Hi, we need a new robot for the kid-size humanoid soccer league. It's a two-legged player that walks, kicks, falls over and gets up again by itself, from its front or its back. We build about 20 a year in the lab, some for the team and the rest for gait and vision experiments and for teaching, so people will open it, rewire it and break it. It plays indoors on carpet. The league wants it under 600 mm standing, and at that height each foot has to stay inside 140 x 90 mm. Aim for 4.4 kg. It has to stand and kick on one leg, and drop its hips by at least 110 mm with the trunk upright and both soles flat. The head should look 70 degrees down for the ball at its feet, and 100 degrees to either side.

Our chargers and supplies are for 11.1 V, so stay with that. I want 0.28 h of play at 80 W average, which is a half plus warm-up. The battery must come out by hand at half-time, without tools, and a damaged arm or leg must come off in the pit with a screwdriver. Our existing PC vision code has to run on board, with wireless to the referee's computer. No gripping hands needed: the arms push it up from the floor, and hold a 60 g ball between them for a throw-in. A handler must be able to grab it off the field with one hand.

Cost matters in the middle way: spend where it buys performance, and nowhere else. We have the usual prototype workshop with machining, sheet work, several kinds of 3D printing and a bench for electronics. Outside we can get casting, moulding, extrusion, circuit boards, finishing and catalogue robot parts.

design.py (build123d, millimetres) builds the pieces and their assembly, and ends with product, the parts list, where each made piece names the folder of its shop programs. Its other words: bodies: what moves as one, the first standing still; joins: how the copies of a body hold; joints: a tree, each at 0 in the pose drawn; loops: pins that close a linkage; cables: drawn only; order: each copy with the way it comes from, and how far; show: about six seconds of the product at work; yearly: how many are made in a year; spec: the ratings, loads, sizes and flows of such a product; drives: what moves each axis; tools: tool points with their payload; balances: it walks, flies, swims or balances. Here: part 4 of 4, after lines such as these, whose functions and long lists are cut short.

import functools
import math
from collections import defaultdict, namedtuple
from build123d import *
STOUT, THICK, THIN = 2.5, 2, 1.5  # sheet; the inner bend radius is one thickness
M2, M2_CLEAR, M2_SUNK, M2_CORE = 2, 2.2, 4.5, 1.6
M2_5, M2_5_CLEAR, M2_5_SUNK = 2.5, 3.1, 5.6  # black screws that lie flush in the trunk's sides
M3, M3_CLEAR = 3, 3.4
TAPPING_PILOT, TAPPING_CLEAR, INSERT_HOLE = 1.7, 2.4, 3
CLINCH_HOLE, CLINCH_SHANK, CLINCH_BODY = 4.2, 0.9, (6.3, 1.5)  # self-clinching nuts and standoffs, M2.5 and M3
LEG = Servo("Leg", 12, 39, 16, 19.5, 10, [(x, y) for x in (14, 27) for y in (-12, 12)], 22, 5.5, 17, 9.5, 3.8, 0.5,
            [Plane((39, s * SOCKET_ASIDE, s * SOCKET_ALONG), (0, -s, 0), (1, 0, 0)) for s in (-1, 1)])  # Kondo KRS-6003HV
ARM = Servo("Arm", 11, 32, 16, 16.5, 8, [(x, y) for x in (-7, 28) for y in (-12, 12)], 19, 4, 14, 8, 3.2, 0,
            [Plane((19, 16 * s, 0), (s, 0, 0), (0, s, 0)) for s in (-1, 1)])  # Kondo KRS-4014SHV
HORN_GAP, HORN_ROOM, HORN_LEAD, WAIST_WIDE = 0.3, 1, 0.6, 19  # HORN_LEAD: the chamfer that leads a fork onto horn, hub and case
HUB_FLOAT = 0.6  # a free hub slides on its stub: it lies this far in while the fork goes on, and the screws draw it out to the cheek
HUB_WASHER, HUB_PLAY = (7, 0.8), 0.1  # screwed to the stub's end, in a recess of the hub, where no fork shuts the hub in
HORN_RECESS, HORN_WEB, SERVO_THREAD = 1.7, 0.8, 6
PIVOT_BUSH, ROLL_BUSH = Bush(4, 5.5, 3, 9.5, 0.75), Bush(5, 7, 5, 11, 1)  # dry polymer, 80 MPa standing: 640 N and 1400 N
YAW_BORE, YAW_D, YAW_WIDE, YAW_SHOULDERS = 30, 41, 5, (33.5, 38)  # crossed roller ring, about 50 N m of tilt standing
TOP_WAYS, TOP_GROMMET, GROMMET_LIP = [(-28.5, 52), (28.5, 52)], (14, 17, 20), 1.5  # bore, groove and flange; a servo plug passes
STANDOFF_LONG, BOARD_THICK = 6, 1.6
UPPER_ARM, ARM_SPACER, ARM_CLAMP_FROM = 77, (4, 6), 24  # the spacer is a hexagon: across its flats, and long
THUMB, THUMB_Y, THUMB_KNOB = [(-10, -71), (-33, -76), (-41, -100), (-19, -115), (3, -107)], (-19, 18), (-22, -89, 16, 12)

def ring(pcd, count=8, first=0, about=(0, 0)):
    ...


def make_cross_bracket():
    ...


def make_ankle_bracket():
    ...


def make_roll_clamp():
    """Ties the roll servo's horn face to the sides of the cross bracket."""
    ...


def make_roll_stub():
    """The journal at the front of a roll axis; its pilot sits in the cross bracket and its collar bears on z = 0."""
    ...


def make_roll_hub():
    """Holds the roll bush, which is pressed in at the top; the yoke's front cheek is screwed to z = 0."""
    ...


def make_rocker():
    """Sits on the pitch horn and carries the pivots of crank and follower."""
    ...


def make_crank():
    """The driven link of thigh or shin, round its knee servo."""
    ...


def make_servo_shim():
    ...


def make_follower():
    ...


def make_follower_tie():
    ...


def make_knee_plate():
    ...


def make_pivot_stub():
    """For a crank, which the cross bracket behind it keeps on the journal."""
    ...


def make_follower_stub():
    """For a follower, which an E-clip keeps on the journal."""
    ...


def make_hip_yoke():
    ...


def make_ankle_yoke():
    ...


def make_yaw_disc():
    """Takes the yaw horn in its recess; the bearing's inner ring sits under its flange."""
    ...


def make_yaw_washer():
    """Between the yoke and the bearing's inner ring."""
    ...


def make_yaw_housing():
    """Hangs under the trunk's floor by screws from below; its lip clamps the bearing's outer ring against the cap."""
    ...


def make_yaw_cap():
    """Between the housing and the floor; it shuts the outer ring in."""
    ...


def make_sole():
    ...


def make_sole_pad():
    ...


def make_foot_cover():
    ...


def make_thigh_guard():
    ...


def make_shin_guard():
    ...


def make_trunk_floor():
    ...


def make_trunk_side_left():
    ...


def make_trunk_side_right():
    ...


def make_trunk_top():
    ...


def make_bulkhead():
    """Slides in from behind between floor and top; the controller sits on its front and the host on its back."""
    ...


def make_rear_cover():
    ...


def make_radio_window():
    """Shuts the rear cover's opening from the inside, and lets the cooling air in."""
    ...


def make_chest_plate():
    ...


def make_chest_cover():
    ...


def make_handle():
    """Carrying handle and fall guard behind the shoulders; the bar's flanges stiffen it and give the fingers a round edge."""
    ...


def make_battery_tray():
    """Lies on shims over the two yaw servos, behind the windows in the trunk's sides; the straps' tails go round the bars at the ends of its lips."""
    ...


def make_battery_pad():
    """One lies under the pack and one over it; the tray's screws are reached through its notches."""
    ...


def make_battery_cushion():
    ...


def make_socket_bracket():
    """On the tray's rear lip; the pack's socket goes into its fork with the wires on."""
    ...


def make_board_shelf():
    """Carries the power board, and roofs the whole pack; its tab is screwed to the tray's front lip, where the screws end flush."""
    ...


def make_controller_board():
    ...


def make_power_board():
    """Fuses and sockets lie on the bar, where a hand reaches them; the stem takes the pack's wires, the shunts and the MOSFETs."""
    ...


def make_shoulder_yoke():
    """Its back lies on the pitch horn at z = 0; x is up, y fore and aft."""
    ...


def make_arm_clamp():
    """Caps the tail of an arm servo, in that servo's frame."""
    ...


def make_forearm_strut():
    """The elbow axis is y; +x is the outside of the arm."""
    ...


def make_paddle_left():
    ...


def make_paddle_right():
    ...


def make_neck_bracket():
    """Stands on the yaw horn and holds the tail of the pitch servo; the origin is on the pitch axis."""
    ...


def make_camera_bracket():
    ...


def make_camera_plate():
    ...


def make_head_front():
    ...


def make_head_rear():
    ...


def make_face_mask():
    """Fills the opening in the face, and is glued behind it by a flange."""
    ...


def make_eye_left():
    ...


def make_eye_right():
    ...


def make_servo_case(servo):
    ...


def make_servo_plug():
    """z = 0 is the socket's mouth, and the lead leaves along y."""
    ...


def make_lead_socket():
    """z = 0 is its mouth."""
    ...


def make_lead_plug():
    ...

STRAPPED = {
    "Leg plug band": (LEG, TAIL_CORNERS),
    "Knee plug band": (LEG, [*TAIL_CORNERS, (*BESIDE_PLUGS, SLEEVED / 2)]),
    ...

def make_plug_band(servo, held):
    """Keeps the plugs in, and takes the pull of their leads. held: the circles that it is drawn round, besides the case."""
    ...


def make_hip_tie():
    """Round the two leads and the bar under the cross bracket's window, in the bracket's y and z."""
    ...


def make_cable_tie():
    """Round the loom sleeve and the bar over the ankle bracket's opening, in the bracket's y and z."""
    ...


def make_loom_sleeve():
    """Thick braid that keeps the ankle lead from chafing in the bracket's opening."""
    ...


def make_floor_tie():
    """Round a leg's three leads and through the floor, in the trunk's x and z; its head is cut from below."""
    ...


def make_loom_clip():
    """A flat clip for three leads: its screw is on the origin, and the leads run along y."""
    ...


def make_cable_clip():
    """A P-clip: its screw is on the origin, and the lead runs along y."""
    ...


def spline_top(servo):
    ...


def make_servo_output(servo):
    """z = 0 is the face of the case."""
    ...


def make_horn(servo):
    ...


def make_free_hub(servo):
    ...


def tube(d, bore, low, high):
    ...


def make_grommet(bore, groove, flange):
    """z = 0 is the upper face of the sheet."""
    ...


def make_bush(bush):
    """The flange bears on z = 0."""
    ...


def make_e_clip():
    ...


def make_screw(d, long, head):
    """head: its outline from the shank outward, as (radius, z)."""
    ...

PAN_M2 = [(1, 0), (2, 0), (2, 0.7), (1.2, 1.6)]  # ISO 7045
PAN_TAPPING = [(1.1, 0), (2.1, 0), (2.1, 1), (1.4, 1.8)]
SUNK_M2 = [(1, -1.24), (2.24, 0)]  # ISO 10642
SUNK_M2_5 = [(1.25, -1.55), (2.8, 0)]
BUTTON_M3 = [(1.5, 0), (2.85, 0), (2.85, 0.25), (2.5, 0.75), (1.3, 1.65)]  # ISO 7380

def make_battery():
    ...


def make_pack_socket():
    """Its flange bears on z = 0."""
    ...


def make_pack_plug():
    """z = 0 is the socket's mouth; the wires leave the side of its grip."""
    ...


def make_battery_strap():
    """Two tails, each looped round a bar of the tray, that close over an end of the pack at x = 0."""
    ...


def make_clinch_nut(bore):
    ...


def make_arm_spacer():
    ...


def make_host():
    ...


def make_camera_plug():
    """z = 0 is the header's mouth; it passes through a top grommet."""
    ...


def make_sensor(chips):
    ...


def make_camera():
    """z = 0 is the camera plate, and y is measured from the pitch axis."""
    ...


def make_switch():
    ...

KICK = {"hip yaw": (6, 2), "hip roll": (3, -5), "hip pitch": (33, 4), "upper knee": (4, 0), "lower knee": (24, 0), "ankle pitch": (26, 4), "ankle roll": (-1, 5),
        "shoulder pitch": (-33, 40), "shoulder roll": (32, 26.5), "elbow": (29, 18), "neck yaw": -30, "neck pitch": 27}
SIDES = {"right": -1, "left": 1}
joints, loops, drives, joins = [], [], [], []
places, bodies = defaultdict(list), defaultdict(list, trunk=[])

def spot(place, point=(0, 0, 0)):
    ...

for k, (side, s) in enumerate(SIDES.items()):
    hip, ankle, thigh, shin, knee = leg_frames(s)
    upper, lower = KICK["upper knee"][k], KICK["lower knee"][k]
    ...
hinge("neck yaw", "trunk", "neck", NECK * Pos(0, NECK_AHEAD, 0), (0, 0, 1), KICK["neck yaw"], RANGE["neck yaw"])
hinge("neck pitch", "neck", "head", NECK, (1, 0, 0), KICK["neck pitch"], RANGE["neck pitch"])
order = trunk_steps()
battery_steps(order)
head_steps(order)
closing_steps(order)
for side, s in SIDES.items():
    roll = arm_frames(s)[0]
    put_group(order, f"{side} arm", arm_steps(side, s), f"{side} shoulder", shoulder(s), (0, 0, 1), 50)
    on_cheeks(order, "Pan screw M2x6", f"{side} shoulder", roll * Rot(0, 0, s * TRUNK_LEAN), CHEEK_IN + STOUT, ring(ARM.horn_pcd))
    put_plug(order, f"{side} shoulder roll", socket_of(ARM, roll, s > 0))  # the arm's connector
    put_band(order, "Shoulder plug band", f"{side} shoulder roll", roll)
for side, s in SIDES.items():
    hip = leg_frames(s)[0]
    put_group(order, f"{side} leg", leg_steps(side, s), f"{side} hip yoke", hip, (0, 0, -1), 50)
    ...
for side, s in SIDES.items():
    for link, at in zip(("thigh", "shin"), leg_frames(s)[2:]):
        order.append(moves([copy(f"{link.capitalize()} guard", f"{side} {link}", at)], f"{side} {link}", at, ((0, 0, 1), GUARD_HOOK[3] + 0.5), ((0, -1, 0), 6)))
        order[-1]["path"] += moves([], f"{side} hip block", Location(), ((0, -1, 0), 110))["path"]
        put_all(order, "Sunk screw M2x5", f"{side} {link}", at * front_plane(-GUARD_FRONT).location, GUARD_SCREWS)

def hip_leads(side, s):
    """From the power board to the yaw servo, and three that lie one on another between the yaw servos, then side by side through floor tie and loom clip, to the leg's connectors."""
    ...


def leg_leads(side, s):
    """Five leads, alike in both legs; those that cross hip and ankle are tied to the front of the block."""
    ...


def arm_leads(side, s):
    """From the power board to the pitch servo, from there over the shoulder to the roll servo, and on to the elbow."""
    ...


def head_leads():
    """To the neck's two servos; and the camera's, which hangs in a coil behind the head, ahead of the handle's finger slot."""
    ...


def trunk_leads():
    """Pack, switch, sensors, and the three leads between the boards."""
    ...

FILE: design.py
cables = [*trunk_leads(), *head_leads(), *(cable for side, s in SIDES.items() for cable in arm_leads(side, s) + hip_leads(side, s) + leg_leads(side, s))]


def stance(seconds, **angles):
    """Angles from upright standing, as (right, left) where the robot has two."""
    move = {}
    for word, angle in angles.items():
        name = word.replace("_", " ")
        pairs = zip((f"{side} {name}" for side in SIDES), angle, KICK[name]) if isinstance(angle, tuple) else [(name, angle, KICK[name])]
        move.update({joint: to - drawn for joint, to, drawn in pairs})
    return {"move": move, "seconds": seconds}


show = [
    stance(1.2, hip_yaw=(0, 0), hip_roll=(2, 2), hip_pitch=(0, 0), upper_knee=(14, 14), lower_knee=(14, 14), ankle_pitch=(0, 0), ankle_roll=(-2, -2),
           shoulder_pitch=(0, 0), shoulder_roll=(36, 36), elbow=(12, 12), neck_yaw=60, neck_pitch=5),
    stance(1.0, neck_yaw=-60, hip_yaw=(6, 0), hip_roll=(6, 2), ankle_roll=(-6, -2)),
    stance(1.0, neck_yaw=-10, neck_pitch=22, hip_yaw=(0, 0), hip_roll=(1, 0), ankle_roll=(-7, 7), hip_pitch=(-16, 0), upper_knee=(4, 14), lower_knee=(28, 14),
           ankle_pitch=(-16, 0), shoulder_pitch=(35, -35), shoulder_roll=(30, 55)),
    stance(0.5, hip_pitch=(50, 0), upper_knee=(8, 14), lower_knee=(5, 14), ankle_pitch=(25, 0), shoulder_pitch=(-40, 45), elbow=(20, 30), neck_pitch=10),
    stance(0.8, hip_pitch=(0, 0), upper_knee=(14, 14), lower_knee=(14, 14), ankle_pitch=(0, 0), hip_roll=(2, 2), ankle_roll=(-2, -2), shoulder_pitch=(0, 0),
           shoulder_roll=(40, 40), elbow=(12, 12), neck_yaw=0, neck_pitch=0),
    stance(0.8, upper_knee=(55, 55), lower_knee=(55, 55), neck_pitch=40),
    stance(1.0, upper_knee=(4, 4), lower_knee=(4, 4), shoulder_roll=(120, 120), elbow=(5, 5), neck_pitch=-15),
]


# ================================================================ pieces
def made(folder, material="aluminium 5052-H32", finish="black anodised", **more):
    return {"folder": folder, "material": material, "finish": finish, **more}


def bought(name, material, finish, grams, *threads):
    return {"bought": name, "material": material, "finish": finish, "grams": grams, **({"threads": list(threads)} if threads else {})}


def thread(d, at, top, bottom):
    return {"male": False, "d": d, "pitch": {M2: 0.4, M3: 0.5}[d], "from": [*at, top], "to": [*at, bottom]}


# The screws of guards, foot covers and camera lie in ABS; they go in dry, and a nylon patch on the thread locks them
# Every other machine screw that goes into metal is set with medium threadlocker, for which there is no join
SCREWS = {
    **{f"Pan screw M2x{n}": (f"ISO7045 M2x{n}", M2, n, PAN_M2) for n in (4, 5, 6, 8)},
    **{f"Sunk screw M2x{n}": (f"ISO10642 M2x{n}", M2, n, SUNK_M2) for n in (4, 5, 6, 10, 12)},
    "Sunk screw M2.5x6": ("ISO10642 M2.5x6", M2_5, 6, SUNK_M2_5),
    **{f"Button screw M3x{n}": (f"ISO7380 M3x{n}", M3, n, BUTTON_M3) for n in (5, 6, 8)},
    "Tapping screw": ("TAPPING 2.2x6.5", 2.2, 6.5, PAN_TAPPING),
}
WHITE, LIGHT, DARK = "white plastic", "#d8dadc fabric", "black fabric"
pieces = {
    **{name: made(name.lower().replace(" ", "_")) for name in (
        "Trunk floor", "Trunk side left", "Trunk side right", "Trunk top", "Bulkhead", "Rear cover", "Chest plate", "Handle", "Battery tray", "Socket bracket", "Board shelf", "Yaw cap", "Yaw washer",
        "Hip yoke", "Cross bracket", "Ankle bracket", "Roll clamp", "Rocker", "Crank", "Servo shim", "Follower", "Knee plate", "Ankle yoke", "Sole",
        "Shoulder yoke", "Arm clamp", "Forearm strut", "Neck bracket", "Camera bracket", "Camera plate")},
    **{name: made(name.lower().replace(" ", "_"), "aluminium 6061-T6") for name in ("Yaw disc", "Yaw housing", "Roll hub", "Follower tie")},
    **{name: made(name.lower().replace(" ", "_"), "aluminium 7075-T6") for name in ("Pivot stub", "Follower stub")},
    "Roll stub": made("roll_stub", "stainless steel 303", "stainless steel"),
    **{name: made(name.lower().replace(" ", "_"), "ABS", WHITE) for name in ("Thigh guard", "Shin guard", "Foot cover", "Chest cover")},
    **{name: made(name.lower().replace(" ", "_"), "PA12", WHITE) for name in ("Paddle left", "Paddle right", "Head front", "Head rear")},
    "Radio window": made("radio_window", "ABS", "black plastic"),
    "Face mask": made("face_mask", "resin", "black plastic"),
    "Eye left": made("eye_left", "resin", "#9fd0e8 plastic"),
    "Eye right": made("eye_right", "resin", "#9fd0e8 plastic"),
    "Sole pad": made("sole_pad", "rubber", "black rubber"),
    "Battery pad": made("battery_pad", "foam", "black foam"),
    "Battery cushion": made("battery_cushion", "foam", "black foam"),
    "Controller board": made("controller_board", "FR4", "black plastic"),
    "Power board": made("power_board", "FR4", "green plastic"),
    "Pivot bearing": bought("flanged polymer bush iglidur GFM-0405-03, 4 x 5.5 x 3", "PA6-GF30", "dark grey plastic", 0.1),
    "Roll bearing": bought("flanged polymer bush iglidur GFM-0507-05, 5 x 7 x 5", "PA6-GF30", "dark grey plastic", 0.2),
    "E-clip": {"bought": "DIN6799 3.2"},
    "Yaw bearing": bought("crossed roller bearing RAU3005 30x41x5", "bearing steel 100Cr6", "steel", 11),
    "Yaw bearing inner ring": bought("crossed roller bearing RAU3005 30x41x5", "bearing steel 100Cr6", "steel", 10),
    "Battery": bought("lithium polymer battery 3S 11.1 V 2000 mAh 45C (90 A) with protection circuit and thermistor", "PVC", "#c9ccd2 plastic", 180),
    "Pack plug": bought("battery plug XT90, 45 A, 90 A peak, with side entry", "PA6", "yellow plastic", 8),
    "Pack socket": bought("panel socket XT90, 45 A, 90 A peak", "PA6", "yellow plastic", 10),
    "Battery strap": {**bought("webbing strap 10 x 0.8, two tails of 50 with hook-and-loop ends", "fabric", "light grey fabric", 1), "flexible": True},
    "Host computer": bought("single-board computer, Atom Z550 2.0 GHz with WLAN, 8 to 15 V 8 W", "FR4", "#2f6b3c plastic", 130),
    "Inertial board": bought("inertial sensor module, 2-axis gyro 500 deg/s and 3-axis accelerometer 3 g, 3.3 V", "FR4", "red plastic", 2),
    "Heading gyro": bought("rate gyro sensor module 300 deg/s, 5 V", "FR4", "green plastic", 2),
    "Camera": bought("USB camera module 640 x 480 30 fps with M12 lens, 5 V", "ABS", "black plastic", 14),
    "Servo switch": {"bought": "SWITCH rocker", "finish": "black plastic"},
    "Servo plug": bought("keyed angled three-pole plug of a servo lead, 5 A, crimped to 22 AWG", "PA6", "black plastic", 0.8),
    "Lead socket": bought("keyed three-pole socket of a servo extension lead, 5 A, crimped to 22 AWG", "PA6", "black plastic", 0.8),
    "Lead plug": bought("keyed straight three-pole plug of a servo lead, 5 A, crimped to 22 AWG", "PA6", "black plastic", 0.5),
    "Camera plug": bought("keyed five-pole USB header plug of the camera's lead", "PA6", "black plastic", 0.5),
    "Cable clip": bought("P-clip 3.5 for M3", "PA6", "black plastic", 0.15),
    "Loom clip": bought("flat cable clip 10.5 x 3.5 for M3", "PA6", "black plastic", 0.4),
    **{name: {**bought(f"cable tie 2.5 x 100, round {leads}", "PA6", "black plastic", 0.1), "flexible": True}
       for name, leads in (("Cable tie", "one lead"), ("Hip tie", "two leads"), ("Floor tie", "three leads"))},
    **{name: {**bought(f"thin hook-and-loop strap 9 x {long}", "fabric", finish, 0.7), "flexible": True}
       for name, long, finish in (("Leg plug band", 180, LIGHT), ("Knee plug band", 185, LIGHT), ("Hip plug band", 190, LIGHT), ("Arm plug band", 160, DARK), ("Shoulder plug band", 165, DARK))},
    "Loom sleeve": {**bought("self-wrapping braided cable sleeve 4 x 7, 25 long", "fabric", DARK, 0.3), "flexible": True},
    "Hub washer": bought("retaining washer of the servo's idler hub, 2.2 x 7 x 0.8", "stainless steel 304", "stainless steel", 0.2),
    "Top grommet": bought("rubber grommet 14 x 17 x 2", "rubber", "black rubber", 0.8),
    "Arm spacer": bought("hexagon spacer M2 x 6, 4 across flats, tapped through", "brass C360", "nickel", 0.55, thread(M2, (0, 0), ARM_SPACER[1], 0)),
    "Clinch nut": {"bought": "CLINCH M3"},
    "Clinch nut M2.5": {"bought": "CLINCH M2.5"},
    "Standoff": {"bought": "STANDOFF M3x6"},
    "Insert M2": {"bought": "INSERT M2x3"},
    **{name: {"bought": standard, "finish": "blackened steel" if name in ("Tapping screw", "Sunk screw M2.5x6") else "stainless steel"} for name, (standard, *_) in SCREWS.items()},
}
for servo, model, grams in ((LEG, "servo Kondo KRS-6003HV 9 to 12 V 6.6 N m", 103), (ARM, "servo Kondo KRS-4014SHV 9 to 12 V 4.0 N m", 65)):
    h, rim = servo.half_high, lambda gap: [thread(M2, p, servo.horn_high, gap) for p in ring(servo.horn_pcd)]
    pieces[f"{servo.name} servo"] = bought(model, "PA6-GF30", "black plastic", grams - 4, *(thread(M2, p, u * h, u * (h - SERVO_THREAD)) for u in (-1, 1) for p in servo.holes))
    pieces[f"{servo.name} servo output"] = bought(model, "steel C45", "steel", 4, thread(M3, (0, 0), spline_top(servo), spline_top(servo) - 7))
    pieces[f"{servo.name} horn"] = bought(f"splined servo horn {servo.horn_d} mm, 8 x M2", "aluminium 7075-T6", "aluminium", round(servo.horn_d * servo.horn_high / 25, 1), *rim(HORN_GAP))
    pieces[f"{servo.name} free hub"] = bought(f"servo idler hub {servo.horn_d} mm, 8 x M2", "aluminium 7075-T6", "aluminium", round(servo.horn_d * servo.horn_high / 28, 1), *rim(HUB_FLOAT))
pieces["Leg servo"]["threads"].append(thread(M2, (0, 0), -LEG.half_high - LEG.stub, SERVO_THREAD - LEG.half_high - LEG.stub))


def copies(name, shape):
    return [place * shape for place in places[name]]


def screws(name):
    return copies(name, make_screw(*SCREWS[name][1:]))


if __name__ == "__main__":
    assembly = Compound(children=[
        *copies("Trunk floor", make_trunk_floor()),  # Trunk floor
        *copies("Trunk side left", make_trunk_side_left()),  # Trunk side left
        *copies("Trunk side right", make_trunk_side_right()),  # Trunk side right
        *copies("Trunk top", make_trunk_top()),  # Trunk top
        *copies("Bulkhead", make_bulkhead()),  # Bulkhead
        *copies("Rear cover", make_rear_cover()),  # Rear cover
        *copies("Radio window", make_radio_window()),  # Radio window
        *copies("Chest plate", make_chest_plate()),  # Chest plate
        *copies("Chest cover", make_chest_cover()),  # Chest cover
        *copies("Handle", make_handle()),  # Handle
        *copies("Battery tray", make_battery_tray()),  # Battery tray
        *copies("Battery pad", make_battery_pad()),  # Battery pad
        *copies("Battery cushion", make_battery_cushion()),  # Battery cushion
        *copies("Socket bracket", make_socket_bracket()),  # Socket bracket
        *copies("Board shelf", make_board_shelf()),  # Board shelf
        *copies("Controller board", make_controller_board()),  # Controller board
        *copies("Power board", make_power_board()),  # Power board
        *copies("Yaw disc", make_yaw_disc()),  # Yaw disc
        *copies("Yaw washer", make_yaw_washer()),  # Yaw washer
        *copies("Yaw housing", make_yaw_housing()),  # Yaw housing
        *copies("Yaw cap", make_yaw_cap()),  # Yaw cap
        *copies("Hip yoke", make_hip_yoke()),  # Hip yoke
        *copies("Cross bracket", make_cross_bracket()),  # Cross bracket
        *copies("Ankle bracket", make_ankle_bracket()),  # Ankle bracket
        *copies("Roll clamp", make_roll_clamp()),  # Roll clamp
        *copies("Roll stub", make_roll_stub()),  # Roll stub
        *copies("Roll hub", make_roll_hub()),  # Roll hub
        *copies("Rocker", make_rocker()),  # Rocker

        *copies("Crank", make_crank()),  # Crank
        *copies("Servo shim", make_servo_shim()),  # Servo shim
        *copies("Follower", make_follower()),  # Follower
        *copies("Follower tie", make_follower_tie()),  # Follower tie
        *copies("Knee plate", make_knee_plate()),  # Knee plate
        *copies("Pivot stub", make_pivot_stub()),  # Pivot stub
        *copies("Follower stub", make_follower_stub()),  # Follower stub
        *copies("Ankle yoke", make_ankle_yoke()),  # Ankle yoke
        *copies("Sole", make_sole()),  # Sole
        *copies("Sole pad", make_sole_pad()),  # Sole pad
        *copies("Foot cover", make_foot_cover()),  # Foot cover
        *copies("Thigh guard", make_thigh_guard()),  # Thigh guard
        *copies("Shin guard", make_shin_guard()),  # Shin guard
        *copies("Shoulder yoke", make_shoulder_yoke()),  # Shoulder yoke
        *copies("Arm clamp", make_arm_clamp()),  # Arm clamp
        *copies("Forearm strut", make_forearm_strut()),  # Forearm strut
        *copies("Paddle left", make_paddle_left()),  # Paddle left
        *copies("Paddle right", make_paddle_right()),  # Paddle right
        *copies("Neck bracket", make_neck_bracket()),  # Neck bracket
        *copies("Camera bracket", make_camera_bracket()),  # Camera bracket
        *copies("Camera plate", make_camera_plate()),  # Camera plate
        *copies("Head front", make_head_front()),  # Head front
        *copies("Head rear", make_head_rear()),  # Head rear
        *copies("Face mask", make_face_mask()),  # Face mask
        *copies("Eye left", make_eye_left()),  # Eye left
        *copies("Eye right", make_eye_right()),  # Eye right
        *copies("Battery", make_battery()),  # Battery
        *copies("Pack plug", make_pack_plug()),  # Pack plug
        *copies("Pack socket", make_pack_socket()),  # Pack socket
        *copies("Battery strap", make_battery_strap()),  # Battery strap
        *copies("Camera", make_camera()),  # Camera
        *copies("Camera plug", make_camera_plug()),  # Camera plug
        *copies("Leg servo", make_servo_case(LEG)),  # Leg servo
        *copies("Leg servo output", make_servo_output(LEG)),  # Leg servo output
        *copies("Leg horn", make_horn(LEG)),  # Leg horn
        *copies("Leg free hub", make_free_hub(LEG)),  # Leg free hub
        *copies("Arm servo", make_servo_case(ARM)),  # Arm servo
        *copies("Arm servo output", make_servo_output(ARM)),  # Arm servo output
        *copies("Arm horn", make_horn(ARM)),  # Arm horn
        *copies("Arm free hub", make_free_hub(ARM)),  # Arm free hub
        *copies("Servo plug", make_servo_plug()),  # Servo plug
        *copies("Lead socket", make_lead_socket()),  # Lead socket
        *copies("Lead plug", make_lead_plug()),  # Lead plug
        *copies("Leg plug band", make_plug_band(*STRAPPED["Leg plug band"])),  # Leg plug band
        *copies("Knee plug band", make_plug_band(*STRAPPED["Knee plug band"])),  # Knee plug band
        *copies("Hip plug band", make_plug_band(*STRAPPED["Hip plug band"])),  # Hip plug band
        *copies("Arm plug band", make_plug_band(*STRAPPED["Arm plug band"])),  # Arm plug band
        *copies("Shoulder plug band", make_plug_band(*STRAPPED["Shoulder plug band"])),  # Shoulder plug band
        *copies("Cable tie", make_cable_tie()),  # Cable tie
        *copies("Loom sleeve", make_loom_sleeve()),  # Loom sleeve
        *copies("Hip tie", make_hip_tie()),  # Hip tie
        *copies("Floor tie", make_floor_tie()),  # Floor tie
        *copies("Loom clip", make_loom_clip()),  # Loom clip
        *copies("Hub washer", tube(HUB_WASHER[0], M2_CLEAR, 0, HUB_WASHER[1])),  # Hub washer
        *copies("Cable clip", make_cable_clip()),  # Cable clip
        *copies("Pivot bearing", make_bush(PIVOT_BUSH)),  # Pivot bearing
        *copies("Roll bearing", make_bush(ROLL_BUSH)),  # Roll bearing
        *copies("E-clip", make_e_clip()),  # E-clip
        *copies("Yaw bearing", tube(YAW_D, (YAW_D + YAW_BORE) / 2 + 0.02, THIN, THIN + YAW_WIDE)),  # Yaw bearing
        *copies("Yaw bearing inner ring", tube((YAW_D + YAW_BORE) / 2, YAW_BORE, THIN, THIN + YAW_WIDE)),  # Yaw bearing inner ring
        *copies("Host computer", make_host()),  # Host computer
        *copies("Inertial board", make_sensor([(-1, 4), (5, 5)])),  # Inertial board
        *copies("Heading gyro", make_sensor([(2, 7)])),  # Heading gyro
        *copies("Servo switch", make_switch()),  # Servo switch
        *copies("Top grommet", make_grommet(*TOP_GROMMET)),  # Top grommet
        *copies("Arm spacer", make_arm_spacer()),  # Arm spacer
        *copies("Clinch nut", make_clinch_nut(M3)),  # Clinch nut
        *copies("Clinch nut M2.5", make_clinch_nut(M2_5)),  # Clinch nut M2.5
        *copies("Standoff", tube(CLINCH_HOLE, M3, 0, STANDOFF_LONG)),  # Standoff
        *copies("Insert M2", tube(INSERT_HOLE, M2, -3, 0)),  # Insert M2
        *screws("Pan screw M2x4"),  # Pan screw M2x4
        *screws("Pan screw M2x5"),  # Pan screw M2x5
        *screws("Pan screw M2x6"),  # Pan screw M2x6
        *screws("Pan screw M2x8"),  # Pan screw M2x8
        *screws("Sunk screw M2x4"),  # Sunk screw M2x4
        *screws("Sunk screw M2x5"),  # Sunk screw M2x5
        *screws("Sunk screw M2x6"),  # Sunk screw M2x6
        *screws("Sunk screw M2x10"),  # Sunk screw M2x10
        *screws("Sunk screw M2x12"),  # Sunk screw M2x12
        *screws("Sunk screw M2.5x6"),  # Sunk screw M2.5x6
        *screws("Button screw M3x5"),  # Button screw M3x5
        *screws("Button screw M3x6"),  # Button screw M3x6
        *screws("Button screw M3x8"),  # Button screw M3x8
        *screws("Tapping screw"),  # Tapping screw
    ])

product = {
    "name": "Junior kid-size soccer humanoid",
    "yearly": 20,  # for the team and for teaching
    "pieces": pieces,
    "bodies": dict(bodies),
    "joins": joins,
    "joints": joints,
    "loops": loops,
    "drives": drives,
    "tools": [{"on": f"Paddle {side}-1", "at": spot(places[f"Paddle {side}"][0], (THUMB[2][0], 0, THUMB[2][1])), "payload_kg": 0.06} for side in SIDES],  # the ball at a throw-in
    "balances": True,
    # Pack: three cells, 11.1 V, 2 Ah, 90 A at most, with its own protection. Its XT90 plug (45 A, 90 A peak), in the left window, is pulled to switch everything off;
    #   12 AWG wires run from the socket to the power board, whose plugs and fuses are all reached with the chest plate off. The controller sounds an alarm when the pack runs low.
    # Logic rail: 11.1 V, 2 A fuse ahead of the main fuse; the host takes 0.8 A by its power lead, and the controller 0.1 A by the link lead, from which it makes 5 V and 3.3 V.
    # Servo rail: 11.1 V, 7 A mean, 25 A for a kick and 43 A for getting up, through a 40 A blade fuse, a shunt of 0.5 milliohm and two MOSFETs of 1.9 milliohm side by side (2 W at 43 A).
    #   The fuse holds 44 A, within the plug's 45, and opens from 54 A; all servos stalled take 78 A, within the pack's 90, so the fuse opens first and the computers stay on.
    #   The controller reads the shunt, and frees the servos when they take over 30 A for 2 s. The rear switch on the MOSFETs' gates cuts every drive.
    # Each servo holds its own motor driver and absolute position sensor, and has no brake. Stalled, a leg servo takes 4 A and an upper-body servo 2.8 A.
    # Eleven chains bring rail, ground and the controller's serial bus, each from its own socket and 5 A slow fuse, and go on from servo to servo by the second socket.
    #   All their leads are three cores of 22 AWG (2.7 W a metre at 5 A) with 5 A plugs, so no core or contact is weaker than its fuse. Getting up, and stalled:
    #   each hip yaw 2.3 and 4 A; each hip (roll, pitch), knee (upper, lower) and ankle (pitch, roll) 4.5 and 8 A;
    #   each arm (shoulder pitch, shoulder roll, elbow) 4.4 and 8.4 A; the neck (yaw, pitch) 2.8 and 5.6 A.
    #   A stalled servo frees itself by its own current limit within 2 s, in which a core warms by 7 K.
    #   A leg comes off at three plugs under its hip roll servo, an arm at the outer plug of its roll servo, and the head at the neck pitch servo and the host.
    # Inertial board (3.3 V) and heading gyro (5 V): a flat lead each to the controller's analogue inputs. Camera: USB, 5 V 0.2 A, to a header on the host, with a clip in the head and one in the trunk.
    # Host to controller: RS232 on the controller's first UART; the servo bus has the second.
    "cables": cables,
    "order": order,  # a lead's second plug goes in only when both of its ends are mounted
    "show": show,
    "spec": {"size": [None, None, 560], "grams": 4400, "volts": 11.1, "watts": 80, "run_hours": 0.28},
}
